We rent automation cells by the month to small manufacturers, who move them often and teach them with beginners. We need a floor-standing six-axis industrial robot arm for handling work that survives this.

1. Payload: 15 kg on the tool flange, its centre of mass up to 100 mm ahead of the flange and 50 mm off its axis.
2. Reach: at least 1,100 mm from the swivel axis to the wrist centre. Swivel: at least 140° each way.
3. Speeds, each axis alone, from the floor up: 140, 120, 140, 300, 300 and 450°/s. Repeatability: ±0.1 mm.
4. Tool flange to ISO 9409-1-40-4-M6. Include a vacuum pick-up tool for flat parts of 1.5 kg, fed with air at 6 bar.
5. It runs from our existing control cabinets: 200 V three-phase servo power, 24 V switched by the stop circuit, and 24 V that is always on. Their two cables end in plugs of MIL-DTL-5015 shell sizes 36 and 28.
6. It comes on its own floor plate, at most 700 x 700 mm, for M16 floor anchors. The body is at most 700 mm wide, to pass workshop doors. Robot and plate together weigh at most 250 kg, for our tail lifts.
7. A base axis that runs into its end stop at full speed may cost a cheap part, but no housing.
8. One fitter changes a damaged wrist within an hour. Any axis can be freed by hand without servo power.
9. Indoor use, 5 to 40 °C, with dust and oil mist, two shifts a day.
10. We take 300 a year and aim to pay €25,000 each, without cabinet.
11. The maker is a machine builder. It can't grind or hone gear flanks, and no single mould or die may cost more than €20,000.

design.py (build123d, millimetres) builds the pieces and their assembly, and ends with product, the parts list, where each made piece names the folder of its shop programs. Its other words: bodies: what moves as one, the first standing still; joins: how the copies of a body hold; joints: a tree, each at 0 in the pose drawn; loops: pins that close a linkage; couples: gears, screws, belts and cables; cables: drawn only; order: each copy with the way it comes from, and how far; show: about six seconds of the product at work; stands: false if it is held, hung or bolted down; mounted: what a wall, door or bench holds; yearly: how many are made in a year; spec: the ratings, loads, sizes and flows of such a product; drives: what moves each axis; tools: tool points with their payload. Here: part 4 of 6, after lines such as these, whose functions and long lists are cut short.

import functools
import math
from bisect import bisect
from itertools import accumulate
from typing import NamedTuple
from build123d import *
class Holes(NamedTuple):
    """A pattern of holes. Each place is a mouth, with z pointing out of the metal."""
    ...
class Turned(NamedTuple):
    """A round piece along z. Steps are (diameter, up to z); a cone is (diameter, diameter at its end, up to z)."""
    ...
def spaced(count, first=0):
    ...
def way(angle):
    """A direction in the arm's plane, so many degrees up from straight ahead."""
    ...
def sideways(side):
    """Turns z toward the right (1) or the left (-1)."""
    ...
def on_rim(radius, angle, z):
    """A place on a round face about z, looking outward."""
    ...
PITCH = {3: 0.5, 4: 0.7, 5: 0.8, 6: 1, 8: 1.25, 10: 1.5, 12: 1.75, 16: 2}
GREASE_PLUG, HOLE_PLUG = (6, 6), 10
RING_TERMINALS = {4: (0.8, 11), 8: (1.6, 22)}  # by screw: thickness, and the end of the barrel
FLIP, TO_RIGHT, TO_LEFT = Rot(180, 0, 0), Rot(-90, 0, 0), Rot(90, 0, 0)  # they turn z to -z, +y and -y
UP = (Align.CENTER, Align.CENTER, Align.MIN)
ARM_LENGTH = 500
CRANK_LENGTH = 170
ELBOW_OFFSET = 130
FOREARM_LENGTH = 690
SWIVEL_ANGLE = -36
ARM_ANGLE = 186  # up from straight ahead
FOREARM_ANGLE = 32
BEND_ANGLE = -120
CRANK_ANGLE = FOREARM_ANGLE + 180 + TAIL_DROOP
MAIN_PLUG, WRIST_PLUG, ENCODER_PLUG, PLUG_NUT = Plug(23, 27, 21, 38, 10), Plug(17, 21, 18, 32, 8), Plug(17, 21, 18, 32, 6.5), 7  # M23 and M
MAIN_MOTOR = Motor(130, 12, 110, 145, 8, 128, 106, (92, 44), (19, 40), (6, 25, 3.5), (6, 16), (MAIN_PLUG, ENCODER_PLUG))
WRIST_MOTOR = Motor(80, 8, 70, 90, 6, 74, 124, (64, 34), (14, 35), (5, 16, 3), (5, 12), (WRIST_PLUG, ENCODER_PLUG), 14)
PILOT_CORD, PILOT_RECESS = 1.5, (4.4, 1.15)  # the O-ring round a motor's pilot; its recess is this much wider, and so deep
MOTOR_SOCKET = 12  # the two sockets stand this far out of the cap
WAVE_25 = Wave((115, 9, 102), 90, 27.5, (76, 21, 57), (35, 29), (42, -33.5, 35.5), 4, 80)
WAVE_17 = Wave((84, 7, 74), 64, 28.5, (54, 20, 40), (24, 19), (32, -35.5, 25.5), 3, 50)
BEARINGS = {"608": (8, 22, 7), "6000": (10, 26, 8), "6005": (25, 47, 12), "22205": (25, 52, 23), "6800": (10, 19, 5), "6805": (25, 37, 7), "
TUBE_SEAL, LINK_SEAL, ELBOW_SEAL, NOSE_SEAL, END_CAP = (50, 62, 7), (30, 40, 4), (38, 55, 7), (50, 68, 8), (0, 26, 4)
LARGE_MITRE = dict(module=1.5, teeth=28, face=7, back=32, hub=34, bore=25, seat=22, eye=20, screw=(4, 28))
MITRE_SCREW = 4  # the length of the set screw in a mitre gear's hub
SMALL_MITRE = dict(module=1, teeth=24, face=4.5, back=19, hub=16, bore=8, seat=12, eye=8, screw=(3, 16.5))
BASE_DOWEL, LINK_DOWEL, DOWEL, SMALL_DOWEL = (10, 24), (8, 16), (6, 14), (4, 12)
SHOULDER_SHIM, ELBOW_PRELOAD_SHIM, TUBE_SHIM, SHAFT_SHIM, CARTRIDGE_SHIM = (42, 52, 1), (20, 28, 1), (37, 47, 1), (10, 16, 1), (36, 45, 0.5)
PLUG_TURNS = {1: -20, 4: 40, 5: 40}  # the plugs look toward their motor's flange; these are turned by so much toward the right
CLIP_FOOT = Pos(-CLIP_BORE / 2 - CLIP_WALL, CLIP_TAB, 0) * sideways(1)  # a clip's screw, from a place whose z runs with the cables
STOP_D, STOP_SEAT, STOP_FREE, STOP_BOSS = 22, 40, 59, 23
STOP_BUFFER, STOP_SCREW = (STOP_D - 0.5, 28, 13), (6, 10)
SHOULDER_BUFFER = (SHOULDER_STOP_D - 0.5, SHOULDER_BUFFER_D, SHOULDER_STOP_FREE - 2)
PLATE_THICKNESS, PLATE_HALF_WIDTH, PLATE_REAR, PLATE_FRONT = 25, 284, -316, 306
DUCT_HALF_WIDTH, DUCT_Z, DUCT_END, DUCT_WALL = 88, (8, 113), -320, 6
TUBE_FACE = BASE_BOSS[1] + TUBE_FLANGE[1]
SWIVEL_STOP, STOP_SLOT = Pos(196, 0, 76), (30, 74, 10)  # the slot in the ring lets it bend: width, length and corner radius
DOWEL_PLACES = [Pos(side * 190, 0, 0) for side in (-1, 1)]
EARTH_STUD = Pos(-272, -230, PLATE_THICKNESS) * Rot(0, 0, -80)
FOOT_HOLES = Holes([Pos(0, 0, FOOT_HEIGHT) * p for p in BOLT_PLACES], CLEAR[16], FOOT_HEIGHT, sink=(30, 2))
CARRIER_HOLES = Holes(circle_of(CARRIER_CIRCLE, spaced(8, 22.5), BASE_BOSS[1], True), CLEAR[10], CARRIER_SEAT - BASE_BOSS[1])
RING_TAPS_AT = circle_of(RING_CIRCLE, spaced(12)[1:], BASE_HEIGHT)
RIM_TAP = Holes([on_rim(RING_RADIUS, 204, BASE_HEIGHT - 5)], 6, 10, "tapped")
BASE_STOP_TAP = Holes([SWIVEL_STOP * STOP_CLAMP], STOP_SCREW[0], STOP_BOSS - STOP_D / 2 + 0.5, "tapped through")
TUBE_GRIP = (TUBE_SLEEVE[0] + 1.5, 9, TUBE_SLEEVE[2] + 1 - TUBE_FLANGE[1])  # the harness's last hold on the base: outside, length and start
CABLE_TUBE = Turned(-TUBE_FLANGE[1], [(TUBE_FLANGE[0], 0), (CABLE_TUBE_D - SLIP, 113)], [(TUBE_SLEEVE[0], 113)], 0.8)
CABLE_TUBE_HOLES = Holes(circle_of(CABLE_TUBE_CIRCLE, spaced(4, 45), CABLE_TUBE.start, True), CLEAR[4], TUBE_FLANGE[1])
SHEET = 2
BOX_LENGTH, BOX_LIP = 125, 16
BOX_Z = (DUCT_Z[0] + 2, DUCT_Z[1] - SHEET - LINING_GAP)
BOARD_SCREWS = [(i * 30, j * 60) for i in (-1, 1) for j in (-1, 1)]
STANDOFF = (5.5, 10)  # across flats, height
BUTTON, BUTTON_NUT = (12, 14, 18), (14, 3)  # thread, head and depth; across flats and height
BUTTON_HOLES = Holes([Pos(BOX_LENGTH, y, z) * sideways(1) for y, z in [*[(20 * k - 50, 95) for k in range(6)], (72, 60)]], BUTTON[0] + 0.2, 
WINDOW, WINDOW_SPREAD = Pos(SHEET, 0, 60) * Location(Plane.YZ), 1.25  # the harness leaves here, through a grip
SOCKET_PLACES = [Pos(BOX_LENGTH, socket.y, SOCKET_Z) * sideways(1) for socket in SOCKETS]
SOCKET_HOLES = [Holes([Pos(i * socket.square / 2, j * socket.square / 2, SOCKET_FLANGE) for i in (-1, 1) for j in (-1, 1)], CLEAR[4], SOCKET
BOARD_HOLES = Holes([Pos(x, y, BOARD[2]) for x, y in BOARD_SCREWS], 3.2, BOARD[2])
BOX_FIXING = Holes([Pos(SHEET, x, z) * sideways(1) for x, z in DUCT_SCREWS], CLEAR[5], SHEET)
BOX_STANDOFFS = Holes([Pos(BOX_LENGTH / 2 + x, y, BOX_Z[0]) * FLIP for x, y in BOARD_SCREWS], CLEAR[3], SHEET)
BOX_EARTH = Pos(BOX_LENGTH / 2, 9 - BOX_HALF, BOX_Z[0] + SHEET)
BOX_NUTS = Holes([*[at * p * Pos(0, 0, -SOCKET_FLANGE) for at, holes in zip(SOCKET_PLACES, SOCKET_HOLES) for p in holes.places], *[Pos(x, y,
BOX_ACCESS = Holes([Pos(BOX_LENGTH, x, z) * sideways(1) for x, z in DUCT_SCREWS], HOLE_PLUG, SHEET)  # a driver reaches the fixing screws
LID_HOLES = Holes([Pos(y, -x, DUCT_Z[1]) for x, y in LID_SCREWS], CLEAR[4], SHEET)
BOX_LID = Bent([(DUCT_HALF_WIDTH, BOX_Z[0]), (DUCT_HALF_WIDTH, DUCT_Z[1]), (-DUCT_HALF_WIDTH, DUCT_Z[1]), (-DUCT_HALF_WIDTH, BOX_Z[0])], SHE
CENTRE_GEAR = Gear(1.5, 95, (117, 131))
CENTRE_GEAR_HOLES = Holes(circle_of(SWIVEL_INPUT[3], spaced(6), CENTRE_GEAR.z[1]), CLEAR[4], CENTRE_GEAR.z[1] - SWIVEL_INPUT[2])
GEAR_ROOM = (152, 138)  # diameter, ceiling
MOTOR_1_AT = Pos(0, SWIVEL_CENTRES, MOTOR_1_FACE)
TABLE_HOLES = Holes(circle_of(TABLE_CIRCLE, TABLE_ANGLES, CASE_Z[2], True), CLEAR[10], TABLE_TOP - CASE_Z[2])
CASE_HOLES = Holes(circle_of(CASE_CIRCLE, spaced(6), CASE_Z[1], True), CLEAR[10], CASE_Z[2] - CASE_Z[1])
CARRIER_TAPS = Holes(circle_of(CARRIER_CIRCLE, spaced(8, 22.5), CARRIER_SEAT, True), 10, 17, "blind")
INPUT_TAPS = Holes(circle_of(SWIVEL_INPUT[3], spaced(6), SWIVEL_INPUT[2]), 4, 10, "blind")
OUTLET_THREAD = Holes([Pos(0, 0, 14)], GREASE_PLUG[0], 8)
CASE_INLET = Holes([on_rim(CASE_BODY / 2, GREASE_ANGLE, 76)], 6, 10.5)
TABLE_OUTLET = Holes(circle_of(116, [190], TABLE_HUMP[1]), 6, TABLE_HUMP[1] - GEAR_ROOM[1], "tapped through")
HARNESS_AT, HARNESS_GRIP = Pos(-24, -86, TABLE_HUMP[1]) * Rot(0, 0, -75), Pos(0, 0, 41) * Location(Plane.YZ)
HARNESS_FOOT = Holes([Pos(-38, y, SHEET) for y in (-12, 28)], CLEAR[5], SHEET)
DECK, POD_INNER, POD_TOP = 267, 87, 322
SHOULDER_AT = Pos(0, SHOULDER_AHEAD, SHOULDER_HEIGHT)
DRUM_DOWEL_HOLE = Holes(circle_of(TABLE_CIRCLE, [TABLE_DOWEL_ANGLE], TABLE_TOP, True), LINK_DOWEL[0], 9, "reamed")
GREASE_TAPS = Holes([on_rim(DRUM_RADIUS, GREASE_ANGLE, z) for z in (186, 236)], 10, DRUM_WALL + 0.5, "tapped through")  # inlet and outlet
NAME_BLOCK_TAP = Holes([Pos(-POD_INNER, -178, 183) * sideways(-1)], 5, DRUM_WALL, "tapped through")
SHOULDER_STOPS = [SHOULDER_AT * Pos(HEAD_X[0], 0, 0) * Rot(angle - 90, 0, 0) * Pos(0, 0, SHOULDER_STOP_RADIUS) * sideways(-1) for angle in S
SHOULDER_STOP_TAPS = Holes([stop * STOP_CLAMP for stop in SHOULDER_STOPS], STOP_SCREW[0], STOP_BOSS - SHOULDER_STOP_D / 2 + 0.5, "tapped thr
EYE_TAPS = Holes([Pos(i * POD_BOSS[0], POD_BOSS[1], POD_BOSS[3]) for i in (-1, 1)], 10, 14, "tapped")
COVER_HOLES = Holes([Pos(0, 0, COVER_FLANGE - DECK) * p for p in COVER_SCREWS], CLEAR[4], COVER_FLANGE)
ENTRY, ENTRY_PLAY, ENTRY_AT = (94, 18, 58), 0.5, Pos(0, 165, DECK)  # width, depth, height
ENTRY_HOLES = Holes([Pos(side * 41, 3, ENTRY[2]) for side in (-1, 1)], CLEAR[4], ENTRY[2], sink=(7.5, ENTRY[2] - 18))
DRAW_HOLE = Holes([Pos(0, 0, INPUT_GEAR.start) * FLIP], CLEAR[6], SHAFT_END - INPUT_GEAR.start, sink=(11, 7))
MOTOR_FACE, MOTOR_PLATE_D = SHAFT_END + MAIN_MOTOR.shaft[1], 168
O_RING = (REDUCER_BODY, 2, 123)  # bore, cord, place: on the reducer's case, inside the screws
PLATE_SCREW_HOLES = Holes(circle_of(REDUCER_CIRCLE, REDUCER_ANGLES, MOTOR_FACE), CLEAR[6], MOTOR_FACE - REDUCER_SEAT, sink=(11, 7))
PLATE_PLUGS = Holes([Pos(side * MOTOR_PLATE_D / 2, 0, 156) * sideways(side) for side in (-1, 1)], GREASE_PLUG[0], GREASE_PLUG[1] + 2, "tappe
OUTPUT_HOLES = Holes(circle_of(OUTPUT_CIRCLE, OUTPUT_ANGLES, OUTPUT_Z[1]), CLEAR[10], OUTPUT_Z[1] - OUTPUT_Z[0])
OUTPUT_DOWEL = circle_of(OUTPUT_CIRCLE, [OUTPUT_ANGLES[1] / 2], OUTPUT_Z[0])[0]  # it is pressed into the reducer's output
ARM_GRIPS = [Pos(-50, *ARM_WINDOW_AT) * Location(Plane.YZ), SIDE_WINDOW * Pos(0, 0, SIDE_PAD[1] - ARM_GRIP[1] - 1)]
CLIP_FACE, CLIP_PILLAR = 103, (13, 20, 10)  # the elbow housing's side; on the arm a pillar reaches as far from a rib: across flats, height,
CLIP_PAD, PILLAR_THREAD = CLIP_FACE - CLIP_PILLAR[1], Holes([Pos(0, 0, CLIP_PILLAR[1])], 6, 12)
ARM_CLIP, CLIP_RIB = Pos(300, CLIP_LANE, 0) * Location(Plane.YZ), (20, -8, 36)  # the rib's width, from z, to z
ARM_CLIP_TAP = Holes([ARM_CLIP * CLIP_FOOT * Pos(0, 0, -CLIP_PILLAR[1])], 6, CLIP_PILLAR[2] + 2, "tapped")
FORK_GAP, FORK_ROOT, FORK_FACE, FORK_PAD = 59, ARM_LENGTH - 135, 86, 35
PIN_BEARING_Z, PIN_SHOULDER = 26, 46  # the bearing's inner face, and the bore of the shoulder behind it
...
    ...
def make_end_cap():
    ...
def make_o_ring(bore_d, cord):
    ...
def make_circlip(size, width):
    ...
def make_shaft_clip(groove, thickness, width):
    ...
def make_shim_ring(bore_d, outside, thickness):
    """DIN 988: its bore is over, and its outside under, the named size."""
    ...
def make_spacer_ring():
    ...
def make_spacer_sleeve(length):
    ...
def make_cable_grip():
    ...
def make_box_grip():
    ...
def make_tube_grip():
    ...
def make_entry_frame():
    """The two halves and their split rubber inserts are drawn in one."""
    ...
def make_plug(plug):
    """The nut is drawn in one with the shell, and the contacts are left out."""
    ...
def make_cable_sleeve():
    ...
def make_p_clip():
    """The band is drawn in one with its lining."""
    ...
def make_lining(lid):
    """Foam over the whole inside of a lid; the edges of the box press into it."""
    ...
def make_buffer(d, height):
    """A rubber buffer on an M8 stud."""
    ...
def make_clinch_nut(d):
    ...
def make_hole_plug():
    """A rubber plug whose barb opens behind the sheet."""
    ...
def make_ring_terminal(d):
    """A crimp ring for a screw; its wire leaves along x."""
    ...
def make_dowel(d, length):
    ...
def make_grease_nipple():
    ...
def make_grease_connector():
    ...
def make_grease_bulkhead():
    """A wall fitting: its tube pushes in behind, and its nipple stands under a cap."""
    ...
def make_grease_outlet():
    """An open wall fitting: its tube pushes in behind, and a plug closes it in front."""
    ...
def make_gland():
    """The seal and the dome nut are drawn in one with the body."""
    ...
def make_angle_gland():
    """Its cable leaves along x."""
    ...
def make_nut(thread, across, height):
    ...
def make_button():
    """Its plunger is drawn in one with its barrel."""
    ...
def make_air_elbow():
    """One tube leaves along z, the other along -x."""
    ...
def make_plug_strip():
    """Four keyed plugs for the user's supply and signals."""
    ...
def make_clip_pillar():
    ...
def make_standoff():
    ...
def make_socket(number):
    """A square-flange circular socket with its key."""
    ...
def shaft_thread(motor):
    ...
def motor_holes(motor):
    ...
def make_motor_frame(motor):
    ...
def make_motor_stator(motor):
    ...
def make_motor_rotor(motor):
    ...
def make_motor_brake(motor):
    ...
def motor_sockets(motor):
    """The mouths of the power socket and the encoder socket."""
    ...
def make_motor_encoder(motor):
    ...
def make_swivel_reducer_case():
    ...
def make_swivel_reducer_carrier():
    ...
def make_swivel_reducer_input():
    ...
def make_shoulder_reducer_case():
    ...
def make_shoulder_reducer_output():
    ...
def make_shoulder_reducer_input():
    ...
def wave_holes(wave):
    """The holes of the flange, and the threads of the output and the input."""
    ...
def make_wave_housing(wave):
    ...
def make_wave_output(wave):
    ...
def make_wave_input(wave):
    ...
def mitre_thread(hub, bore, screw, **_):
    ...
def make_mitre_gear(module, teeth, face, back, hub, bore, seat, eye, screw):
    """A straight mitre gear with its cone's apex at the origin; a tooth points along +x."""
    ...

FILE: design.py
def make_valve_block():
    """A manifold with two vacuum ejectors, each with a valve to suck and one to blow off; the exhausts look backward."""
    x0, x1, y0, y1, height = VALVE_BLOCK
    with BuildPart() as block:
        extrude(Pos(0, 0, BRACKET_TOP) * polygon([(x0, y0), (x1, y0), (x1, y1), (x0, y1)], 3), height - 20)
        for x in (-46, -22, 2, 26):
            with Locations((x + 1, (y0 + y1) / 2 + 6, BRACKET_TOP + height - 20)):
                Box(21, y1 - y0 - 16, 20, align=UP)
            barrel(Pos(x + 1, y0, BRACKET_TOP + 12) * TO_LEFT, 12, 0, 7)
        extrude(Pos(0, 0, BRACKET_TOP + 8) * polygon([(x0 + 6, y1 - 3), (8, y1 - 3), (12, y1 + 66), (-2, y1 + 66)], 3), height - 12)  # the plug's hood
        barrel(VALVE_SOCKET, 5, -8, 0, Mode.SUBTRACT)
        for y in VALVE_PORTS:
            barrel(Pos(x0, y, BRACKET_TOP + 12) * sideways(-1), 15, 0, 9)
        drill(VALVE_HOLES)
    return block.part


def make_terminal_box():
    """A sloping enclosure for the tool's wiring."""
    outline = polygon(BLACK_BOX, 5)
    room = Face(outline.outer_wire().offset_2d(-3))
    with BuildPart() as box:
        extrude(Plane.YZ.offset(BRACKET_SIDE) * outline, BLACK_BOX_WIDTH)
        fillet(box.faces().sort_by(Axis.X)[-1].edges(), 3)
        extrude(Plane.YZ.offset(BRACKET_SIDE + 3) * room, BLACK_BOX_WIDTH - 6, mode=Mode.SUBTRACT)
        extrude(Plane.YZ.offset(BRACKET_SIDE + BLACK_BOX_WIDTH - 14) * (outline - Face(outline.outer_wire().offset_2d(-1))), 1, mode=Mode.SUBTRACT)  # the lid's seam
        for place in BLACK_BOX_SCREWS.places:
            barrel(place, 12, -BRACKET_SHEET - 1, -BRACKET_SHEET - BLACK_BOX_THREAD - 2)
            barrel(place, 5, 0, -BRACKET_SHEET - BLACK_BOX_THREAD, Mode.SUBTRACT)
        barrel(Pos(BRACKET_SIDE + 30, BLACK_BOX[0][0], 50) * TO_RIGHT, 12, -5, 1, Mode.SUBTRACT)
        barrel(BLACK_BOX_INLET, GLAND[0] + 4, -1, -10)
        barrel(BLACK_BOX_INLET, GLAND[0], 0, -10, Mode.SUBTRACT)
    return box.part


def make_nozzle():
    d, length = NOZZLE
    with BuildPart() as nozzle:
        turn(Turned(-NOZZLE_STUD, [(10, 0), (d - 3, length - 12), (d, length)], [(5, length - CUP[3]), (CUP[2], length)]))
        extrude(hexagon(d) - Face(Wire.make_circle(4)), 9)
    return nozzle.part


def make_suction_cup():
    d, height, neck, length = CUP
    return turned_piece(Turned(-length, [(neck + 0.3, 0), (neck + 4, d, height)], [(5, 1), (5, d - 1.5, height)], 0.2))


def make_fitting():
    d, length = FITTING
    with BuildPart() as fitting:
        turn(Turned(0, [(d - 2, length - 4), (d - 5, length - 2), (d - 2, length)], [(10, FITTING_THREAD), (5, length - 14), (8, length)]))
        extrude(hexagon(d) - Face(Wire.make_circle(6)), 9)
    return fitting.part


# ---------------------------------------------------------------- where the links and their parts stand
def frame(origin, x, z):
    return Location(Plane(origin, x_dir=x, z_dir=z))


def seats(holes, *frames):
    """Where screw heads bear in a pattern of holes."""
    return [at * place * Pos(0, 0, -holes.sink[1]) for at in frames for place in holes.places]


def run_down(at, holes, length):
    """Where screws of a length stand when their tips bear on what lies in the bore that their holes open into."""
    return [at * place * Pos(0, 0, length + 0.49 - holes.depth) for place in holes.places]


def behind(at, holes):
    """The far side of a sheet's holes, where nuts sit."""
    return [at * place * Pos(0, 0, -holes.depth) * FLIP for place in holes.places]


ACROSS = Vector(1, 0, 0)
PLATE = Rot(0, 0, -SWIVEL_ANGLE)
BASE = PLATE * Pos(0, 0, PLATE_THICKNESS)
BOX = BASE * Pos(0, DUCT_END, 0) * Rot(0, 0, -90)
BOARD_AT = BOX * Pos(BOX_LENGTH / 2, 0, BOX_Z[0] + SHEET + STANDOFF[1])
TUBE_AT = BASE * Pos(0, 0, TUBE_FACE)
TUBE_ENDS = [TUBE_AT * Pos(0, 0, CABLE_TUBE.start) * FLIP, TUBE_AT * Pos(0, 0, CABLE_TUBE.outside[-1][1])]
TUBE_GRIP_AT = TUBE_AT * Pos(0, 0, TUBE_GRIP[2])
SWIVEL = Pos(0, 0, PLATE_THICKNESS)
DOME = SWIVEL * Pos(0, 0, DECK)
STOPS_AT = [BASE * SWIVEL_STOP, *[SWIVEL * stop for stop in SHOULDER_STOPS]]
GREASE_CONNECTORS = [SWIVEL * holes.places[0] for holes in (CASE_INLET, TABLE_OUTLET)]
GREASE_BULKHEADS = [SWIVEL * place for place in GREASE_TAPS.places]
BRACKET_GRIP, ENTRY_FRAME = SWIVEL * HARNESS_AT * HARNESS_GRIP, SWIVEL * ENTRY_AT
HEADS = [SWIVEL * SHOULDER_AT * sideways(side) for side in (1, -1)]  # axis 2 on the right, axis 3 on the left
SHOULDER = HEADS[0].position
ARM = frame(SHOULDER, way(ARM_ANGLE), way(ARM_ANGLE - 90))
CRANK = frame(SHOULDER, way(CRANK_ANGLE), -ACROSS)
OUTPUTS = [ARM * TO_RIGHT, CRANK]
RETAINER_AT = ARM * TO_LEFT
ELBOW = SHOULDER + way(ARM_ANGLE) * ARM_LENGTH
FORKS = [ARM * Pos(ARM_LENGTH, 0, 0) * side for side in (TO_RIGHT, TO_LEFT)]
SHIMS_AT = [fork * Pos(0, 0, FORK_FACE) * Rot(0, 0, angle) for fork in FORKS for angle in spaced(2, 90)]
BUFFERS_AT = seats(BUFFER_TAPS, ARM)
ROD = frame(SHOULDER + way(CRANK_ANGLE) * CRANK_LENGTH + ACROSS * ROD_X, way(ARM_ANGLE), ACROSS)
LINK_PINS = [ROD * eye * Pos(0, 0, -EYE_HALF - EYE_GAP) for eye in ROD_EYES]
FORE = frame(ELBOW + way(FOREARM_ANGLE + 90) * ELBOW_OFFSET, ACROSS, way(FOREARM_ANGLE))
ON_TOP = FORE * TO_LEFT
JUNCTION = FORE * JUNCTION_AT
JUNCTION_LID_AT = JUNCTION * Rot(0, 0, 90)
GLANDS_AT, AIR_ELBOW_AT = seats(GLAND_PORTS, JUNCTION), JUNCTION * AIR_PORT.places[0]
TAIL_WASHER_AT = FORE * TAIL_AT * Pos(TAIL_X[1], 0, 0) * sideways(1)
LOCK_SCREWS = [FORE * on_rim(LOCK_GROOVE[0] / 2 + LOCK_SCREW[1], a, LOCK_Z) for a in LOCK_ANGLES]
WRIST = FORE * Pos(0, 0, FOREARM_LENGTH)
TILT = WRIST * Rot(BEND_ANGLE, 0, 0)
RIGHT_SIDE, LEFT_SIDE = TILT * sideways(1), TILT * sideways(-1)
CROSS_SHAFTS = [LEFT_SIDE, LEFT_SIDE * Pos(UPPER_Z, 0, 0)]
IDLER_AT = LEFT_SIDE * Pos(IDLER_Z, 0, 0)
BEND_SHIMS_AT = [RIGHT_SIDE * Pos(0, 0, BEND_INPUT) * Rot(0, 0, angle) for angle in spaced(2, 90)]
SIDE_COVER_AT = LEFT_SIDE * Pos(0, 0, CHEEK_X[1])
TOOL_PLATE_AT = TILT * Pos(0, 0, TOOL_PLATE_Z)
NOZZLES_AT = seats(NOZZLE_HOLES, TOOL_PLATE_AT)
CARTRIDGE_SCREWS = run_down(WRIST, WRIST_CLAMP, CARTRIDGE_SCREW[1]) + run_down(TILT, TILT_CLAMP, CARTRIDGE_SCREW[1])
STOP_SCREWS = run_down(BASE, BASE_STOP_TAP, STOP_SCREW[1]) + run_down(SWIVEL, SHOULDER_STOP_TAPS, STOP_SCREW[1])
GREASE_PLUGS = [place * Pos(0, 0, -0.5) for holes, *frames in ((PLATE_PLUGS, *HEADS), (LUG_PLUGS, FORE), (GEARBOX_PLUG, FORE), (WRIST_PLUGS, WRIST), (TILT_PLUGS, TILT), (SIDE_COVER_PLUGS, SIDE_COVER_AT), (OUTLET_THREAD, GREASE_BULKHEADS[1]))
                for place in seats(holes, *frames)]
HOLE_PLUGS = seats(BOX_ACCESS, BOX) + seats(JUNCTION_ACCESS, JUNCTION)
CLINCH_NUTS = {4: behind(BOX, BOX_NUTS) + behind(JUNCTION, AIR_PORT), 3: behind(JUNCTION, JUNCTION_NUTS)}
BUTTONS_AT = seats(BUTTON_HOLES, BOX)
ARM_GRIPS_AT, CLIPS_AT = [ARM * grip for grip in ARM_GRIPS], [ARM * ARM_CLIP, FORE * CLIP_AT]

MAIN_MOTORS = [SWIVEL * MOTOR_1_AT, *[head * Pos(0, 0, MOTOR_FACE) * Rot(0, 0, 90 * side) for head, side in zip(HEADS, (1, -1))]]
WRIST_MOTORS = [FORE * place for place in MOTOR_PLACES.values()]
PLUGS_AT = {axis: [at * mouth * Rot(0, 0, PLUG_TURNS.get(axis, 0) - 90) for mouth in motor_sockets(MAIN_MOTOR if axis < 4 else WRIST_MOTOR)] for axis, at in enumerate(MAIN_MOTORS + WRIST_MOTORS, 1)}
PINION_AT = {axis: FORE * Rot(0, 0, a) * Pos(WRIST_CENTRES, 0, GEARBOX_REAR) * Rot(0, 0, 180) for axis, a in MOTOR_ANGLES.items()}
PINION_AT[1] = MAIN_MOTORS[0] * Rot(0, 0, -90) * FLIP
WHEEL_AT = {axis: FORE * Rot(0, 0, a + 180 / WHEELS[axis].teeth) for axis, a in MOTOR_ANGLES.items()}
WHEEL_KEYS = [WHEEL_AT[axis] * seat for axis, seat in WHEEL_KEY_SEATS.items()]
END_WASHERS = [PINION_AT[axis] * Pos(0, 0, PINIONS[axis].z[1]) for axis in END_SCREWS]
CENTRE_GEAR_AT = SWIVEL * Rot(0, 0, 90 + 180 / CENTRE_GEAR.teeth)
MAIN_ROTORS = [PINION_AT[1] * FLIP, *[head * Pos(0, 0, MOTOR_FACE) for head in HEADS]]
WRIST_ROTORS = [PINION_AT[axis] * FLIP for axis in MOTOR_ANGLES]
ROLL_UNIT, BEND_UNIT, FLANGE_UNIT = FORE * Pos(0, 0, ROLL_SEAT), TILT * Pos(BEND_SEAT, 0, 0) * sideways(-1), TILT * Pos(0, 0, FLANGE_SEAT)
BEND_OUTPUT_AT = WRIST * Pos(BEND_SEAT, 0, 0) * sideways(-1) * Rot(0, 0, 15)
LARGE_MITRES = [WRIST * FLIP, WRIST * sideways(1) * Rot(0, 0, 180 / LARGE_MITRE["teeth"])]
HALF_TOOTH = Rot(0, 0, 180 / SMALL_MITRE["teeth"])
SMALL_MITRES = [WRIST * FLIP, WRIST * sideways(-1) * HALF_TOOTH, CROSS_SHAFTS[1], TILT * Pos(0, 0, UPPER_Z) * HALF_TOOTH]
BEARINGS_AT = {
    "Shoulder bearing": ("22205", [CRANK * Pos(0, 0, PIN_BEARING_Z)]),
    "Link bearing": ("NUP204", [pin * Pos(0, 0, LINK_BEARING_Z[0]) for pin in LINK_PINS]),
    "Rear bearing": ("6000", [FORE * Pos(0, 0, REAR_BEARING_Z)]),
    "Nest bearing": ("6800", [FORE * Pos(0, 0, z) for z in (NEST_Z, TUBE_END - NEST[2])]),
    "Hub bearing": ("6805", [FORE * Pos(0, 0, HUB_BEARING_Z)]),
    "Nose bearing": ("6909", [FORE * Pos(0, 0, NOSE[1])]),
    "Tube bearing": ("6005", [WRIST * Pos(0, 0, TUBE_BEARING_Z)]),
    "Cheek bearing": ("6909", [LEFT_SIDE * Pos(0, 0, CHEEK_BEARING_Z)]),
    "Cross bearing": ("6000", [shaft * Pos(0, 0, z) for shaft in CROSS_SHAFTS for z in CARTRIDGE_BEARINGS]),
    "Idler bearing": ("608", [IDLER_AT * Pos(0, 0, IDLER.z[0] + 1)]),
}
DOWELS = {  # size, and the joint faces that their middles lie in
    "Base dowel": (BASE_DOWEL, [BASE * place for place in DOWEL_PLACES]),
    "Link dowel": (LINK_DOWEL, [SWIVEL * DRUM_DOWEL_HOLE.places[0], *[output * OUTPUT_DOWEL for output in OUTPUTS]]),
    "Dowel": (DOWEL, seats(FLANGE_DOWEL, TILT) + seats(GEARBOX_DOWEL_HOLE, FORE)),
    "Small dowel": (SMALL_DOWEL, seats(HUB_DOWEL_HOLE, FORE) + seats(STEM_END_HOLES, TILT)),
}
SCREWS = {  # thread, length, places
    "Base bolt": (16, 45, seats(FOOT_HOLES, BASE)),
    "Earth screw": (8, 16, [PLATE * EARTH_STUD * Pos(0, 0, RING_TERMINALS[8][0])]),
    "Bonding screw": (4, 6, [BOX * BOX_EARTH * Pos(0, 0, RING_TERMINALS[4][0])]),
    "Carrier screw": (10, 30, seats(CARRIER_HOLES, BASE)),
    "Tube screw": (4, 12, seats(CABLE_TUBE_HOLES, TUBE_AT)),
    "Ring screw": (6, 8, [BASE * RING_TAPS_AT[5], *seats(RIM_TAP, BASE)]),
    "Box screw": (5, 10, seats(BOX_FIXING, BOX)),
    "Lid screw": (4, 10, seats(LID_HOLES, BOX * Rot(0, 0, 90))),
    "Standoff screw": (3, 6, seats(BOX_STANDOFFS, BOX)),
    "Board screw": (3, 6, seats(BOARD_HOLES, BOARD_AT)),
    "Socket screw": (4, 8, [seat for holes, place in zip(SOCKET_HOLES, SOCKET_PLACES) for seat in seats(holes, BOX * place)]),
    "Centre gear screw": (4, 20, seats(CENTRE_GEAR_HOLES, CENTRE_GEAR_AT)),
    "Case screw": (10, 30, seats(CASE_HOLES, SWIVEL)),
    "Table screw": (10, 30, seats(TABLE_HOLES, SWIVEL)),
    "Dome screw": (4, 10, seats(COVER_HOLES, DOME)),
    "Bracket screw": (5, 10, seats(HARNESS_FOOT, SWIVEL * HARNESS_AT)),
    "Entry screw": (4, 25, seats(ENTRY_HOLES, ENTRY_FRAME)),
    "Blanking screw": (10, 12, seats(EYE_TAPS, SWIVEL)),
    "Drum screw": (5, 8, seats(NAME_BLOCK_TAP, SWIVEL)),
    "Main motor screw": (8, 25, seats(motor_holes(MAIN_MOTOR), *MAIN_MOTORS)),
    "Plate screw": (6, 70, seats(PLATE_SCREW_HOLES, *HEADS)),
    "Output screw": (10, 75, seats(OUTPUT_HOLES, *OUTPUTS)),
    "Draw screw": (6, 35, seats(DRAW_HOLE, *HEADS)),
    "Retainer screw, thread lock": (4, 10, seats(RETAINER_HOLES, RETAINER_AT)),
    "Crank pin screw": (10, 25, seats(CRANK_SCREW_HOLE, CRANK)),
    "Tail pin screw": (10, 20, seats(TAIL_WASHER_HOLE, TAIL_WASHER_AT)),
    "Tail lock screw": (6, 30, run_down(FORE, TAIL_LOCK_TAP, 30)),
    "Clip screw": (6, 10, [clip * CLIP_FOOT * Pos(0, 0, 2) for clip in CLIPS_AT]),
    "Link cap screw": (5, 16, seats(LINK_CAP_HOLES, *LINK_PINS)),
    "Elbow screw": (6, 20, seats(ELBOW_CAP_HOLES, *FORKS)),
    "Elbow pin screw": (8, 25, [fork * Pos(0, 0, ELBOW_CAP.inside[1][1]) for fork in FORKS]),
    "Wrist motor screw": (6, 16, seats(motor_holes(WRIST_MOTOR), *WRIST_MOTORS)),
    "Roll pinion screw": (5, END_SCREWS[4], [END_WASHERS[0] * Pos(0, 0, END_WASHER[2])]),
    "Bend pinion screw": (5, END_SCREWS[5], [END_WASHERS[1] * Pos(0, 0, END_WASHER[2])]),
    "Forearm screw": (6, 25, seats(FOREARM_HOLES, FORE)),
    "Sleeve screw": (4, 16, [FORE * place * Pos(0, 0, WAVE_25.flange[1]) for place in SLEEVE_TAPS.places]),
    "Roll wheel screw": (3, 10, seats(ROLL_WHEEL_HOLES, WHEEL_AT[4])),
    "Roll hub screw": (4, 12, seats(ROLL_HUB_HOLES, FORE)),
    "Collar screw": (8, 25, [FORE * COLLAR_AT * COLLAR_SCREW]),
    "Wrist hub screw": (5, 16, seats(WRIST_HUB_HOLES, FORE)),
    "Barrel screw": (4, 35, seats(BARREL_HOLES, WRIST)),
    "Bend shaft screw": (3, 8, seats(BEND_SHAFT_HOLES, RIGHT_SIDE)),
    "Bend cover screw": (4, 35, seats(BEND_COVER_HOLES, RIGHT_SIDE)),
    "Side cover screw": (4, 12, seats(SIDE_COVER_HOLES, SIDE_COVER_AT)),

    "Flange shaft screw": (3, 8, seats(FLANGE_SHAFT_HOLES, TILT)),
    "Nose screw": (3, 12, seats(wave_holes(WAVE_17)[0], FLANGE_UNIT)),
    "Flange screw": (3, 12, seats(FLANGE_HOLES, TILT)),
    "Stem screw": (6, 16, seats(STEM_HOLES, TILT)),
    "Tool plate screw": (5, 20, seats(TOOL_PLATE_HOLES, TOOL_PLATE_AT)),
    "Tray screw": (5, 8, seats(TRAY_HOLES, ON_TOP)),
    "Valve screw": (6, 30, seats(VALVE_HOLES, ON_TOP)),
    "Terminal box screw": (5, 16, seats(BLACK_BOX_SCREWS, ON_TOP)),
    "Junction screw": (5, 10, seats(JUNCTION_FIXING, JUNCTION)),
    "Junction lid screw": (3, 8, seats(JUNCTION_LID_HOLES, JUNCTION_LID_AT)),
    "Strip screw": (3, 8, seats(STRIP_FIXING, JUNCTION)),
}


def screws(name):
    d, length, places = SCREWS[name]
    return [place * make_cap_screw(d, length) for place in places]


def dowels(name):
    (d, length), places = DOWELS[name]
    return [place * Pos(0, 0, -length / 2) * make_dowel(d, length) for place in places]


def rings(name, make):
    size, places = BEARINGS_AT[name]
    return [place * make(size) for place in places]


def mitre_screw(gear):
    return Pos(0, gear["bore"] / 2 + MITRE_SCREW, gear["screw"][1]) * TO_RIGHT


def each(places, piece):
    return [place * piece for place in places]


if __name__ == "__main__":
    assembly = Compound(children=[
        PLATE * make_floor_plate(),  # Floor plate-1
        BASE * make_base(),  # Base-1
        STOPS_AT[0] * make_stop_block(),  # Stop block-1
        STOPS_AT[0] * Pos(0, 0, STOP_FREE - STOP_BUFFER[2]) * make_ring(*STOP_BUFFER),  # Stop buffer-1
        *each(STOPS_AT[1:], make_shoulder_stop()),  # Shoulder stop
        *each([stop * Pos(0, 0, 1) for stop in STOPS_AT[1:]], make_ring(*SHOULDER_BUFFER)),  # Shoulder buffer
        *each(STOP_SCREWS, make_set_screw(*STOP_SCREW)),  # Stop screw
        TUBE_AT * make_cable_tube(),  # Cable tube-1
        BOX * make_box_tray(),  # Connector box-1
        BOX * Rot(0, 0, 90) * make_box_lid(),  # Connector box lid-1
        BOX * Rot(0, 0, 90) * make_lining(BOX_LID),  # Box lining-1
        *each([BOX * WINDOW, BRACKET_GRIP], make_box_grip()),  # Box grip
        BOARD_AT * make_brake_board(),  # Brake board-1
        *each([BOARD_AT * Pos(x, y, -STANDOFF[1]) for x, y in BOARD_SCREWS], make_standoff()),  # Standoff
        BOX * SOCKET_PLACES[0] * make_socket(0),  # Base socket-1
        BOX * SOCKET_PLACES[1] * make_socket(1),  # Signal socket-1
        *each(BUTTONS_AT, make_button()),  # Release button
        *each(behind(BOX, BUTTON_HOLES), make_nut(BUTTON[0], *BUTTON_NUT)),  # Button nut
        BASE * make_swivel_reducer_carrier(),  # Swivel reducer carrier-1
        SWIVEL * make_swivel_reducer_case(),  # Swivel reducer case-1
        CENTRE_GEAR_AT * make_swivel_reducer_input(),  # Swivel reducer input-1
        CENTRE_GEAR_AT * make_centre_gear(),  # Centre gear-1
        PINION_AT[1] * make_swivel_pinion(),  # Swivel pinion-1
        SWIVEL * make_turntable(),  # Turntable-1
        SWIVEL * Pos(0, 0, GEAR_ROOM[1] + TUBE_SEAL[2]) * FLIP * make_shaft_seal(TUBE_SEAL),  # Tube seal-1
        *each(GREASE_CONNECTORS, make_grease_connector()),  # Grease connector
        GREASE_BULKHEADS[0] * make_grease_bulkhead(),  # Grease bulkhead-1
        GREASE_BULKHEADS[1] * make_grease_outlet(),  # Grease outlet-1
        SWIVEL * make_swivel_body(),  # Swivel body-1
        DOME * make_dome_cover(),  # Dome cover-1
        *each(MAIN_MOTORS, make_motor_frame(MAIN_MOTOR)),  # Main motor frame
        *each(MAIN_MOTORS, make_motor_stator(MAIN_MOTOR)),  # Main motor stator
        *each(MAIN_MOTORS, make_motor_brake(MAIN_MOTOR)),  # Main motor brake
        *each(MAIN_MOTORS, make_motor_encoder(MAIN_MOTOR)),  # Main motor encoder
        *each(MAIN_ROTORS, make_motor_rotor(MAIN_MOTOR)),  # Main motor rotor
        *each([rotor * key_seat(MAIN_MOTOR) for rotor in MAIN_ROTORS], make_key(MAIN_MOTOR.key)),  # Main key
        *each(HEADS, make_shoulder_reducer_case()),  # Shoulder reducer case
        *each(OUTPUTS, make_shoulder_reducer_output()),  # Shoulder reducer output
        *each(HEADS, make_shoulder_reducer_input()),  # Shoulder reducer input gear
        *each(HEADS, make_motor_plate()),  # Motor plate
        *each([head * Pos(0, 0, O_RING[2]) for head in HEADS], make_o_ring(*O_RING[:2])),  # O-ring
        *each([motor * Pos(0, 0, -PILOT_RECESS[1] / 2) for motor in MAIN_MOTORS], make_o_ring(MAIN_MOTOR.pilot, PILOT_CORD)),  # Main motor O-ring
        *each([motor * Pos(0, 0, -PILOT_RECESS[1] / 2) for motor in WRIST_MOTORS], make_o_ring(WRIST_MOTOR.pilot, PILOT_CORD)),  # Wrist motor O-ring
        *each(GREASE_PLUGS, make_set_screw(*GREASE_PLUG)),  # Grease plug
        ARM * make_lower_arm(),  # Lower arm-1
        BUFFERS_AT[0] * make_buffer(*FOREARM_BUFFER),  # Forearm buffer-1
        BUFFERS_AT[1] * make_buffer(*TAIL_BUFFER),  # Tail buffer-1
        CRANK * make_shoulder_pin(),  # Shoulder pin-1
        CRANK * Pos(0, 0, PIN_BEARING_Z - PIN_CLIP[1]) * make_shaft_clip(*PIN_CLIP),  # Pin circlip-1
        RETAINER_AT * Pos(0, 0, PIN_BEARING_Z - SHOULDER_SHIM[2]) * make_shim_ring(*SHOULDER_SHIM),  # Shoulder shim-1
        RETAINER_AT * make_bearing_retainer(),  # Bearing retainer-1
        CRANK * make_crank(),  # Crank-1
        ROD * make_link_rod(),  # Link rod-1
        LINK_PINS[0] * make_link_pin(),  # Link pin-1
        LINK_PINS[1] * make_tail_pin(),  # Tail pin-1
        TAIL_WASHER_AT * make_tail_washer(),  # Tail washer-1
        *each([pin * Pos(0, 0, EYE_GAP) for pin in LINK_PINS], make_shaft_seal(LINK_SEAL)),  # Link seal
        *each(LINK_PINS, make_spacer_ring()),  # Spacer ring
        *each(LINK_PINS, make_link_cap()),  # Link cap
        FORKS[0] * make_elbow_pin(),  # Elbow pin-1
        *each([fork * Pos(0, 0, ELBOW_PIN_END) for fork in FORKS], make_shim_ring(*ELBOW_PRELOAD_SHIM)),  # Preload shim
        *each(FORKS, make_elbow_cap()),  # Elbow cap
        *each(SHIMS_AT, make_elbow_shim()),  # Elbow shim
        *each([fork * Pos(0, 0, LUG_HALF) * FLIP for fork in FORKS], make_shaft_seal(ELBOW_SEAL)),  # Elbow seal
        *each([fork * Pos(0, 0, ELBOW_BEARING_Z) for fork in FORKS], make_taper_cone()),  # Elbow bearing inner ring
        *each([fork * Pos(0, 0, ELBOW_BEARING_Z) for fork in FORKS], make_taper_cup()),  # Elbow bearing outer ring
        FORE * make_elbow_housing(),  # Elbow housing-1
        FORE * Pos(0, 0, GEARBOX_REAR + 0.5) * make_end_cap(),  # End cap-1
        FORE * GEARBOX_NIPPLE.places[0] * make_grease_nipple(),  # Grease nipple-1
        *each(WRIST_MOTORS, make_motor_frame(WRIST_MOTOR)),  # Wrist motor frame
        *each(WRIST_MOTORS, make_motor_stator(WRIST_MOTOR)),  # Wrist motor stator
        *each(WRIST_MOTORS, make_motor_brake(WRIST_MOTOR)),  # Wrist motor brake
        *each(WRIST_MOTORS, make_motor_encoder(WRIST_MOTOR)),  # Wrist motor encoder
        *each(WRIST_ROTORS, make_motor_rotor(WRIST_MOTOR)),  # Wrist motor rotor
        *each([rotor * key_seat(WRIST_MOTOR) for rotor in WRIST_ROTORS], make_key(WRIST_MOTOR.key)),  # Wrist key
        PINION_AT[4] * make_roll_pinion(),  # Roll pinion-1
        PINION_AT[5] * make_bend_pinion(),  # Bend pinion-1
        PINION_AT[6] * make_flange_pinion(),  # Flange pinion-1
        *each(END_WASHERS, make_ring(*END_WASHER)),  # End washer
        *each([PINION_AT[axis] * set_screw_hole(axis).places[0] * Pos(0, 0, -0.5) for axis in (1, 4, 5, 6)], make_set_screw(*SET_SCREW)),  # Set screw
        WHEEL_AT[4] * make_roll_wheel(),  # Roll wheel-1
        WHEEL_AT[5] * make_bend_wheel(),  # Bend wheel-1
        WHEEL_AT[6] * make_flange_wheel(),  # Flange wheel-1
        *each(WHEEL_KEYS, make_key(WHEEL_KEY)),  # Wheel key
        *each([FORE * Pos(0, 0, z) for z in CLIP_STARTS[5]], make_shaft_clip(*SHAFT_CLIPS[5])),  # Tube circlip
        FORE * Pos(0, 0, CLIP_STARTS[6][0]) * make_shaft_clip(*SHAFT_CLIPS[6]),  # Shaft circlip-1
        FORE * Pos(0, 0, WHEELS[6].z[0] - SHAFT_SHIM[2]) * make_shim_ring(*SHAFT_SHIM),  # Shaft shim-1
        FORE * make_forearm(),  # Forearm-1
        *each([ROLL_UNIT, BEND_UNIT], make_wave_housing(WAVE_25)),  # Wrist reducer housing
        *each([ROLL_UNIT, BEND_OUTPUT_AT], make_wave_output(WAVE_25)),  # Wrist reducer output
        *each([WHEEL_AT[4] * Pos(0, 0, ROLL_SEAT), BEND_UNIT], make_wave_input(WAVE_25)),  # Wrist reducer input
        FORE * make_roll_hub(),  # Roll hub-1
        FORE * make_outer_tube(),  # Outer tube-1
        FORE * TUBE_KEY_SEAT * make_key(TUBE_KEY),  # Tube key-1
        FORE * COLLAR_AT * make_clamp_collar(),  # Clamp collar-1
        *each(LOCK_SCREWS, make_lock_screw()),  # Lock screw
        WHEEL_AT[5] * make_middle_tube(),  # Middle tube-1
        WHEEL_AT[6] * make_central_shaft(),  # Central shaft-1
        FORE * Pos(0, 0, WHEELS[6].z[1]) * make_spacer_sleeve(NEST_Z - WHEELS[6].z[1]),  # Spacer sleeve-1
        FORE * Pos(0, 0, TUBE_END) * make_spacer_sleeve(LARGE_MITRE["seat"] - SMALL_MITRE["back"]),  # Mitre spacer-1
        FORE * Pos(0, 0, NOSE[2] - 1) * FLIP * make_shaft_seal(NOSE_SEAL),  # Nose seal-1
        FORE * Pos(0, 0, NOSE_CLIP[1]) * make_circlip(NOSE_CLIP, 6.1),  # Nose circlip-1
        FORE * make_wrist_hub(),  # Wrist hub-1
        *each([FORE * Pos(0, 0, HUB_END), WRIST * Pos(0, 0, -LARGE_MITRE["back"])], make_shim_ring(*TUBE_SHIM)),  # Tube shim
        WRIST * make_wrist_body(),  # Wrist body-1
        TILT * make_tilt_housing(),  # Tilt housing-1
        RIGHT_SIDE * make_bend_shaft(),  # Bend shaft-1
        *each(BEND_SHIMS_AT, make_bend_shim()),  # Bend shim
        RIGHT_SIDE * make_bend_cover(),  # Bend cover-1
        *each(LARGE_MITRES, make_mitre_gear(**LARGE_MITRE)),  # Large mitre gear
        *each(SMALL_MITRES, make_mitre_gear(**SMALL_MITRE)),  # Small mitre gear
        *each([gear * mitre_screw(LARGE_MITRE) for gear in LARGE_MITRES], make_set_screw(LARGE_MITRE["screw"][0], MITRE_SCREW)),  # Large mitre screw
        *each([gear * mitre_screw(SMALL_MITRE) for gear in SMALL_MITRES], make_set_screw(SMALL_MITRE["screw"][0], MITRE_SCREW)),  # Small mitre screw
        *each(CROSS_SHAFTS, make_bearing_cartridge()),  # Bearing cartridge
        *each([shaft * Pos(0, 0, BARREL_LEFT) for shaft in CROSS_SHAFTS], make_shim_ring(*CARTRIDGE_SHIM)),  # Cartridge shim
        *each(CARTRIDGE_SCREWS, make_set_screw(*CARTRIDGE_SCREW)),  # Cartridge screw
        *each(CROSS_SHAFTS, make_cross_shaft()),  # Cross shaft
        *each([shaft * Pos(0, 0, CARTRIDGE_BEARINGS[1] - CROSS_SPACER[2]) for shaft in CROSS_SHAFTS], make_ring(*CROSS_SPACER)),  # Cross spacer
        *each([shaft * Pos(0, 0, CLIP[1]) for shaft in CROSS_SHAFTS], make_circlip(CLIP, 2.8)),  # Circlip
        *each(CROSS_SHAFTS, make_side_gear()),  # Side gear
        IDLER_AT * make_idler_pin(),  # Idler pin-1
        IDLER_AT * Rot(0, 0, 180 / IDLER.teeth) * make_idler_gear(),  # Idler gear-1
        IDLER_AT * Pos(0, 0, IDLER.z[1]) * make_shaft_clip(*IDLER_CLIP),  # Idler circlip-1
        SIDE_COVER_AT * make_side_cover(),  # Side cover-1
        FLANGE_UNIT * make_wave_housing(WAVE_17),  # Flange reducer housing-1
        FLANGE_UNIT * Rot(0, 0, 15) * make_wave_output(WAVE_17),  # Flange reducer output-1
        FLANGE_UNIT * make_wave_input(WAVE_17),  # Flange reducer input-1
        TILT * make_flange_shaft(),  # Flange shaft-1
        TILT * make_tool_flange(),  # Tool flange-1
        TILT * make_tool_stem(),  # Tool stem-1
        TOOL_PLATE_AT * make_tool_plate(),  # Tool plate-1
        *each(NOZZLES_AT, make_nozzle()),  # Nozzle
        *each([nozzle * Pos(0, 0, NOZZLE[1]) for nozzle in NOZZLES_AT], make_suction_cup()),  # Suction cup
        *each(behind(TOOL_PLATE_AT, NOZZLE_HOLES), make_fitting()),  # Hose fitting
        ON_TOP * make_conduit_tray(),  # Conduit tray-1
        ON_TOP * make_valve_bracket(),  # Valve bracket-1
        ON_TOP * make_valve_block(),  # Valve block-1
        ON_TOP * make_terminal_box(),  # Terminal box-1
        JUNCTION * make_junction_tray(),  # Junction box-1
        JUNCTION_LID_AT * make_junction_lid(),  # Junction box lid-1
        JUNCTION_LID_AT * make_lining(JUNCTION_LID),  # Junction lining-1
        JUNCTION * STRIP_AT * make_plug_strip(),  # Plug strip-1
        *each(GLANDS_AT, make_gland()),  # Cable gland
        *each(behind(JUNCTION, GLAND_PORTS), make_nut(GLAND[0], *GLAND_NUT)),  # Gland nut
        AIR_ELBOW_AT * make_air_elbow(),  # Air elbow-1
        ON_TOP * BLACK_BOX_INLET * make_angle_gland(),  # Angle gland-1
        *each(CLIPS_AT, make_p_clip()),  # Cable clip
        ARM * ARM_CLIP_TAP.places[0] * make_clip_pillar(),  # Clip pillar-1
        SWIVEL * HARNESS_AT * make_harness_bracket(),  # Harness bracket-1
        ENTRY_FRAME * make_entry_frame(),  # Entry frame-1
        *each([PLUGS_AT[axis][0] for axis in (1, 2, 3)], make_plug(MAIN_PLUG)),  # Main power plug
        *each([PLUGS_AT[axis][0] for axis in (4, 5, 6)], make_plug(WRIST_PLUG)),  # Wrist power plug
        *each([pair[1] for pair in PLUGS_AT.values()], make_plug(ENCODER_PLUG)),  # Encoder plug
        TUBE_GRIP_AT * make_tube_grip(),  # Tube grip-1
        *each(TUBE_ENDS, make_cable_sleeve()),  # Cable sleeve
        *each(ARM_GRIPS_AT, make_cable_grip()),  # Cable grip
        *each(HOLE_PLUGS, make_hole_plug()),  # Hole plug
        BOX * BOX_EARTH * make_ring_terminal(4),  # Earth terminal-1
        PLATE * EARTH_STUD * make_ring_terminal(8),  # Earth lug-1
        *each(CLINCH_NUTS[4], make_clinch_nut(4)),  # Clinch nut
        *each(CLINCH_NUTS[3], make_clinch_nut(3)),  # Small clinch nut
        *rings("Shoulder bearing", make_inner_race),  # Shoulder bearing inner ring
        *rings("Shoulder bearing", make_outer_race),  # Shoulder bearing outer ring
        *rings("Link bearing", make_inner_race),  # Link bearing inner ring
        *rings("Link bearing", make_outer_race),  # Link bearing outer ring
        *rings("Rear bearing", make_inner_race),  # Rear bearing inner ring
        *rings("Rear bearing", make_outer_race),  # Rear bearing outer ring
        *rings("Nest bearing", make_inner_race),  # Nest bearing inner ring
        *rings("Nest bearing", make_outer_race),  # Nest bearing outer ring
        *rings("Hub bearing", make_inner_race),  # Hub bearing inner ring
        *rings("Hub bearing", make_outer_race),  # Hub bearing outer ring
        *rings("Nose bearing", make_inner_race),  # Nose bearing inner ring
        *rings("Nose bearing", make_outer_race),  # Nose bearing outer ring
        *rings("Tube bearing", make_inner_ring),  # Tube bearing inner ring
        *rings("Tube bearing", make_outer_ring),  # Tube bearing outer ring
        *rings("Cheek bearing", make_inner_race),  # Cheek bearing inner ring
        *rings("Cheek bearing", make_outer_race),  # Cheek bearing outer ring
        *rings("Cross bearing", make_inner_race),  # Cross bearing inner ring
        *rings("Cross bearing", make_outer_race),  # Cross bearing outer ring
        *rings("Idler bearing", make_inner_ring),  # Idler bearing inner ring
        *rings("Idler bearing", make_outer_ring),  # Idler bearing outer ring
        *dowels("Base dowel"),  # Base dowel
        *dowels("Link dowel"),  # Link dowel
        *dowels("Dowel"),  # Dowel
        *dowels("Small dowel"),  # Small dowel
        *screws("Base bolt"),  # Base bolt
        *screws("Earth screw"),  # Earth screw
        *screws("Bonding screw"),  # Bonding screw
        *screws("Carrier screw"),  # Carrier screw
        *screws("Tube screw"),  # Tube screw
        *screws("Ring screw"),  # Ring screw
        *screws("Box screw"),  # Box screw
        *screws("Lid screw"),  # Lid screw
        *screws("Standoff screw"),  # Standoff screw
        *screws("Board screw"),  # Board screw
        *screws("Socket screw"),  # Socket screw
        *screws("Centre gear screw"),  # Centre gear screw
        *screws("Case screw"),  # Case screw
        *screws("Table screw"),  # Table screw
        *screws("Dome screw"),  # Dome screw
        *screws("Bracket screw"),  # Bracket screw
        *screws("Entry screw"),  # Entry screw
        *screws("Blanking screw"),  # Blanking screw
        *screws("Drum screw"),  # Drum screw
        *screws("Main motor screw"),  # Main motor screw
        *screws("Plate screw"),  # Plate screw
        *screws("Output screw"),  # Output screw
        *screws("Retainer screw, thread lock"),  # Retainer screw, thread lock
        *screws("Draw screw"),  # Draw screw
        *screws("Crank pin screw"),  # Crank pin screw
        *screws("Tail pin screw"),  # Tail pin screw
        *screws("Tail lock screw"),  # Tail lock screw
        *screws("Clip screw"),  # Clip screw
        *screws("Link cap screw"),  # Link cap screw
        *screws("Elbow screw"),  # Elbow screw
        *screws("Elbow pin screw"),  # Elbow pin screw
        *screws("Wrist motor screw"),  # Wrist motor screw
        *screws("Roll pinion screw"),  # Roll pinion screw
        *screws("Bend pinion screw"),  # Bend pinion screw
        *screws("Forearm screw"),  # Forearm screw
        *screws("Sleeve screw"),  # Sleeve screw
        *screws("Roll wheel screw"),  # Roll wheel screw
        *screws("Roll hub screw"),  # Roll hub screw
        *screws("Collar screw"),  # Collar screw
        *screws("Wrist hub screw"),  # Wrist hub screw
        *screws("Barrel screw"),  # Barrel screw
        *screws("Bend shaft screw"),  # Bend shaft screw
        *screws("Bend cover screw"),  # Bend cover screw
        *screws("Side cover screw"),  # Side cover screw
        *screws("Flange shaft screw"),  # Flange shaft screw
        *screws("Nose screw"),  # Nose screw
        *screws("Flange screw"),  # Flange screw
        *screws("Stem screw"),  # Stem screw
        *screws("Tool plate screw"),  # Tool plate screw
        *screws("Tray screw"),  # Tray screw
        *screws("Valve screw"),  # Valve screw
        *screws("Terminal box screw"),  # Terminal box screw
        *screws("Junction screw"),  # Junction screw
        *screws("Junction lid screw"),  # Junction lid screw
        *screws("Strip screw"),  # Strip screw
    ])

# ---------------------------------------------------------------- the product
ORANGE, BLACK = "#e2600f paint", "#161616 paint"
ALUMINIUM, SHEET_ALUMINIUM, CAST_ALUMINIUM, IRON = "aluminium 6061-T6", "aluminium 5052-H32", "aluminium A356", "cast iron"
GEAR_STEEL, SHAFT_STEEL, C45, SHEET_STEEL = "case-hardening steel 16MnCr5", "alloy steel 42CrMo4", "steel C45", "steel DC01"
MADE = {  # folder, material, finish
    "Floor plate": ("floor_plate", "mild steel S235", BLACK),
    "Base": ("base", IRON, ORANGE),
    "Stop block": ("stop_block", "mild steel S235", ORANGE),
    "Cable tube": ("cable_tube", C45, "blackened steel"),
    "Connector box": ("box_tray", SHEET_STEEL, ORANGE),
    "Connector box lid": ("box_lid", SHEET_STEEL, ORANGE),
    "Brake board": ("brake_board", "FR4", "green"),
    "Centre gear": ("centre_gear", GEAR_STEEL, "steel"),
    "Swivel pinion": ("swivel_pinion", GEAR_STEEL, "steel"),
    "Turntable": ("turntable", CAST_ALUMINIUM, ORANGE),
    "Swivel body": ("swivel_body", CAST_ALUMINIUM, ORANGE),
    "Dome cover": ("dome_cover", CAST_ALUMINIUM, ORANGE),
    "Motor plate": ("motor_plate", ALUMINIUM, ORANGE),
    "Lower arm": ("lower_arm", CAST_ALUMINIUM, ORANGE),
    "Shoulder pin": ("shoulder_pin", SHAFT_STEEL, "steel"),
    "Bearing retainer": ("bearing_retainer", C45, "blackened steel"),
    "Crank": ("crank", "ductile iron", ORANGE),
    "Link rod": ("link_rod", CAST_ALUMINIUM, ORANGE),
    "Link pin": ("link_pin", SHAFT_STEEL, "steel"),
    "Link cap": ("link_cap", C45, "blackened steel"),
    "Elbow pin": ("elbow_pin", SHAFT_STEEL, "steel"),
    "Elbow housing": ("elbow_housing", CAST_ALUMINIUM, ORANGE),
    "Roll pinion": ("roll_pinion", SHAFT_STEEL, "steel"),
    "Bend pinion": ("bend_pinion", SHAFT_STEEL, "steel"),
    "Flange pinion": ("flange_pinion", SHAFT_STEEL, "steel"),
    "Roll wheel": ("roll_wheel", SHAFT_STEEL, "steel"),
    "Bend wheel": ("bend_wheel", SHAFT_STEEL, "steel"),
    "Flange wheel": ("flange_wheel", SHAFT_STEEL, "steel"),
    "Forearm": ("forearm", CAST_ALUMINIUM, ORANGE),
    "Roll hub": ("roll_hub", SHAFT_STEEL, "steel"),
    "Outer tube": ("outer_tube", SHAFT_STEEL, "steel"),
    "Middle tube": ("middle_tube", SHAFT_STEEL, "steel"),
    "Central shaft": ("central_shaft", SHAFT_STEEL, "steel"),
    "Wrist hub": ("wrist_hub", SHAFT_STEEL, ORANGE),
    "Wrist body": ("wrist_body", CAST_ALUMINIUM, ORANGE),
    "Tilt housing": ("tilt_housing", CAST_ALUMINIUM, ORANGE),
    "Bend shaft": ("bend_shaft", SHAFT_STEEL, "steel"),
    "Bend cover": ("bend_cover", ALUMINIUM, ORANGE),
    "Bearing cartridge": ("bearing_cartridge", C45, "steel"),
    "Cross shaft": ("cross_shaft", SHAFT_STEEL, "steel"),
    "Side gear": ("side_gear", GEAR_STEEL, "steel"),
    "Idler pin": ("idler_pin", SHAFT_STEEL, "steel"),
    "Idler gear": ("idler_gear", GEAR_STEEL, "steel"),
    "Side cover": ("side_cover", ALUMINIUM, ORANGE),
    "Flange shaft": ("flange_shaft", SHAFT_STEEL, "steel"),
    "Tool flange": ("tool_flange", C45, "blackened steel"),
    "Tool stem": ("tool_stem", ALUMINIUM, "aluminium"),
    "Tool plate": ("tool_plate", ALUMINIUM, "aluminium"),
    "Conduit tray": ("conduit_tray", SHEET_ALUMINIUM, "#6f6d68 paint"),
    "Valve bracket": ("valve_bracket", SHEET_ALUMINIUM, BLACK),
    "Junction box": ("junction_tray", SHEET_STEEL, ORANGE),
    "Junction box lid": ("junction_lid", SHEET_STEEL, ORANGE),
    "Elbow shim": ("elbow_shim", "brass C260", "brass"),
    "Tail pin": ("tail_pin", SHAFT_STEEL, "steel"),
    "Tail washer": ("tail_washer", "mild steel S235", "#b89b3e zinc steel"),
    "Elbow cap": ("elbow_cap", SHAFT_STEEL, ORANGE),
    "Shoulder stop": ("shoulder_stop", SHAFT_STEEL, "blackened steel"),
    "Bend shim": ("bend_shim", "brass C260", "brass"),
    "Harness bracket": ("harness_bracket", SHEET_STEEL, "zinc steel"),
}


def numbers(vector):
    return [round(v, 4) for v in vector]


def point(at, x=0, y=0, z=0):
    return numbers((at * Pos(x, y, z)).position)


def axis_of(at, sign=1):
    return numbers(Plane(at).z_dir * sign)


def threads(holes, male=False, pitch=None):
    return [{"male": male, "d": holes.d, "pitch": pitch or PITCH[holes.d], "from": point(place), "to": point(place, z=-holes.depth)} for place in holes.places]


def bought(name, material, finish, grams, **more):
    return {"bought": name, "material": material, "finish": finish, "grams": grams, **more}


def motor_parts(size, motor, name, grams):
    looks = {"frame": ("aluminium", BLACK), "stator": ("electrical steel and copper", "copper"), "rotor": ("steel and magnets", "steel"), "brake": ("steel", "steel"), "encoder": ("aluminium", BLACK)}
    parts = {f"{size} motor {part}": bought(name, *look, g) for (part, look), g in zip(looks.items(), grams)}
    parts[f"{size} motor rotor"]["threads"] = threads(shaft_thread(motor))
    parts[f"{size} motor encoder"]["threads"] = [thread for mouth, plug in zip(motor_sockets(motor), motor.plugs) for thread in threads(Holes([mouth], plug.thread, MOTOR_SOCKET - 2), True, 1)]
    return parts


def wave_parts(joint, name, wave, finish, grams):
    _, output, feed = wave_holes(wave)
    return {f"{joint} reducer housing": bought(name, "alloy steel", finish, grams[0]),
            f"{joint} reducer output": bought(name, "bearing steel", "steel", grams[1], threads=threads(output)),
            f"{joint} reducer input": bought(name, "alloy steel", "steel", grams[2], threads=threads(feed))}


def bearing_parts(name, size):
    """Every ball bearing and the spherical one is sealed on both sides and greased for life; its cage and seals are left out."""
    bore_d, outside, width = BEARINGS[size]
    if size not in BEARING_KINDS:
        return {f"{name} {part} ring": {"bought": f"BEARING {size}"} for part in ("inner", "outer")}
    (kind, grams), inner = BEARING_KINDS[size], 0.58 if size == "22205" else 0.4  # the spherical one's rollers count with its inner ring
    return {f"{name} {part} ring": bought(f"{kind}, {bore_d} x {outside} x {width}", "bearing steel 100Cr6", "steel", round(grams * share, 1)) for part, share in (("inner", inner), ("outer", 1 - inner))}


BEARING_KINDS = {  # name, grams; the small fast ones have the larger clearance C3, since their fits take up 8 to 13 microns of it
    "608": ("sealed ball bearing 608 C3", 12), "6000": ("sealed ball bearing 6000 C3", 19), "6800": ("sealed ball bearing 6800 C3", 5.5), "6805": ("sealed ball bearing 6805 C3", 22),
    "22205": ("sealed spherical roller bearing BS2-2205-2RS, 44 kN static", 260), "6909": ("sealed ball bearing 6909", 130), "NUP204": ("cylindrical roller bearing NUP204, 22 kN static", 120),
}
SWIVEL_REDUCER = "two-stage cycloidal reducer, hollow, 32.5 to 1, 490 N m, with main bearings"
SHOULDER_REDUCER = "two-stage cycloidal reducer, 141 to 1, 412 N m, with main bearings and input gear"
TAPER_BEARING = "taper roller bearing 32006, 30 x 55 x 17"
STUD = lambda d, length, pitch=None: threads(Holes([Location()], d, length), True, pitch)
NUT = lambda d, height, pitch=None: threads(Holes([FLIP], d, height), False, pitch)
BOUGHT = {
    **motor_parts("Main", MAIN_MOTOR, "AC servo motor 200 V 1.5 kW, 4.8 N m at 3000 rpm, 4500 rpm at most, with 24 V brake, thermal protector and absolute encoder", (1400, 2800, 1350, 1150, 300)),
    **motor_parts("Wrist", WRIST_MOTOR, "AC servo motor 200 V 400 W, 1.3 N m at 3000 rpm, 5000 rpm at most, with 24 V brake, thermal protector and absolute encoder", (650, 850, 620, 330, 150)),
    **wave_parts("Wrist", "strain wave reducer, hollow unit 25, 80 to 1, 63 N m, bore 29", WAVE_25, ORANGE, (1428, 420, 200)),
    **wave_parts("Flange", "strain wave reducer, hollow unit 17, 50 to 1, 16 N m, bore 19", WAVE_17, "blackened steel", (680, 200, 120)),
    "Swivel reducer case": bought(SWIVEL_REDUCER, "alloy steel", "steel", 5200, threads=threads(CASE_INLET)),
    "Swivel reducer carrier": bought(SWIVEL_REDUCER, "alloy steel", "steel", 7800, threads=threads(CARRIER_TAPS)),
    "Swivel reducer input": bought(SWIVEL_REDUCER, "alloy steel", "steel", 720, threads=threads(INPUT_TAPS)),
    "Shoulder reducer case": bought(SHOULDER_REDUCER, "alloy steel", "steel", 1600),
    "Shoulder reducer output": bought(SHOULDER_REDUCER, "alloy steel", "steel", 4450),
    "Shoulder reducer input gear": bought(SHOULDER_REDUCER, "alloy steel", "steel", 240),
    "Elbow bearing inner ring": bought(TAPER_BEARING, "bearing steel 100Cr6", "steel", 114),
    "Elbow bearing outer ring": bought(TAPER_BEARING, "bearing steel 100Cr6", "steel", 56),
    **{part: entry for name, (size, _) in BEARINGS_AT.items() for part, entry in bearing_parts(name, size).items()},
    "Large mitre gear": bought("mitre gear module 1.5, 28 teeth, hardened, ground bore 25, with set screw thread", "alloy steel", "steel", 68, threads=threads(mitre_thread(**LARGE_MITRE))),
    "Small mitre gear": bought("mitre gear module 1, 24 teeth, hardened, ground bore 8, with set screw thread", "alloy steel", "steel", 17, threads=threads(mitre_thread(**SMALL_MITRE))),
    "Large mitre screw": {"bought": "ISO4026 M4x4"},
    "Small mitre screw": {"bought": "ISO4026 M3x4"},
    **{name: bought(f"angle plug M{plug.thread} x 1, keyed, {kind}, IP67, for a {plug.cable} mm cable", "aluminium", BLACK, grams, threads=threads(Holes([Pos(0, 0, 1)], plug.thread, PLUG_NUT + 1), False, 1))
       for name, plug, kind, grams in (("Main power plug", MAIN_PLUG, "630 V, 4 contacts of 30 A and 2 of 7 A", 70), ("Wrist power plug", WRIST_PLUG, "630 V, 6 contacts of 14 A", 35), ("Encoder plug", ENCODER_PLUG, "screened, 12 contacts of 3.6 A", 35))},
    "Entry frame": bought("split cable entry frame 94 x 18 x 58 with grommets and strain relief for ten cables, IP54", "PA6", "black plastic", 100),
    "Cable sleeve": bought("split cable sleeve 45 x 42 x 15, with collar", "PA6", "black plastic", 5),
    "Tube grip": bought("split rubber cable grip for a 45 mm bore and twelve cables", "rubber", "black rubber", 11),
    "Box grip": bought("split rubber cable grip for a 56 mm hole and twelve cables, 2 mm panel", "rubber", "black rubber", 27),
    "Cable clip": bought("cable clamp, rubber-lined P-clip 25 x 15, for M6", "zinc steel", "black rubber", 18),
    "Clip pillar": bought("hexagon standoff M6 x 20, male-female, 13 across flats, steel", "steel", "zinc steel", 22, threads=STUD(6, CLIP_PILLAR[2]) + threads(PILLAR_THREAD)),
    "Cable gland": bought("cable gland M16 x 1.5, for 5 to 10 mm, IP68", "brass", "nickel", 22, threads=STUD(GLAND[0], 8, 1.5)),
    "Angle gland": bought("angle cable gland M16 x 1.5, for 5 to 10 mm, IP68", "brass", "nickel", 50, threads=STUD(GLAND[0], 8, 1.5)),
    "Gland nut": bought("lock nut M16 x 1.5 for a cable gland", "PA6", "grey plastic", 1.3, threads=NUT(GLAND[0], GLAND_NUT[1], 1.5)),
    "Air elbow": bought("push-in elbow union for 10 mm tube, with M4 fixing stud, 10 bar", "brass", "brass", 17, threads=STUD(4, 6)),
    "Box lining": bought("self-adhesive closed-cell foam sheet, EPDM, 3 mm", "foam", "black rubber", 20),
    "Junction lining": bought("self-adhesive closed-cell foam sheet, EPDM, 3 mm", "foam", "black rubber", 6),
    "Stop buffer": bought("buffer sleeve 21.5 x 28 x 13, polyurethane 92 Shore A", "TPU", "black rubber", 4),
    "Shoulder buffer": bought("buffer sleeve 24.5 x 45 x 22, polyurethane 92 Shore A", "TPU", "black rubber", 29),
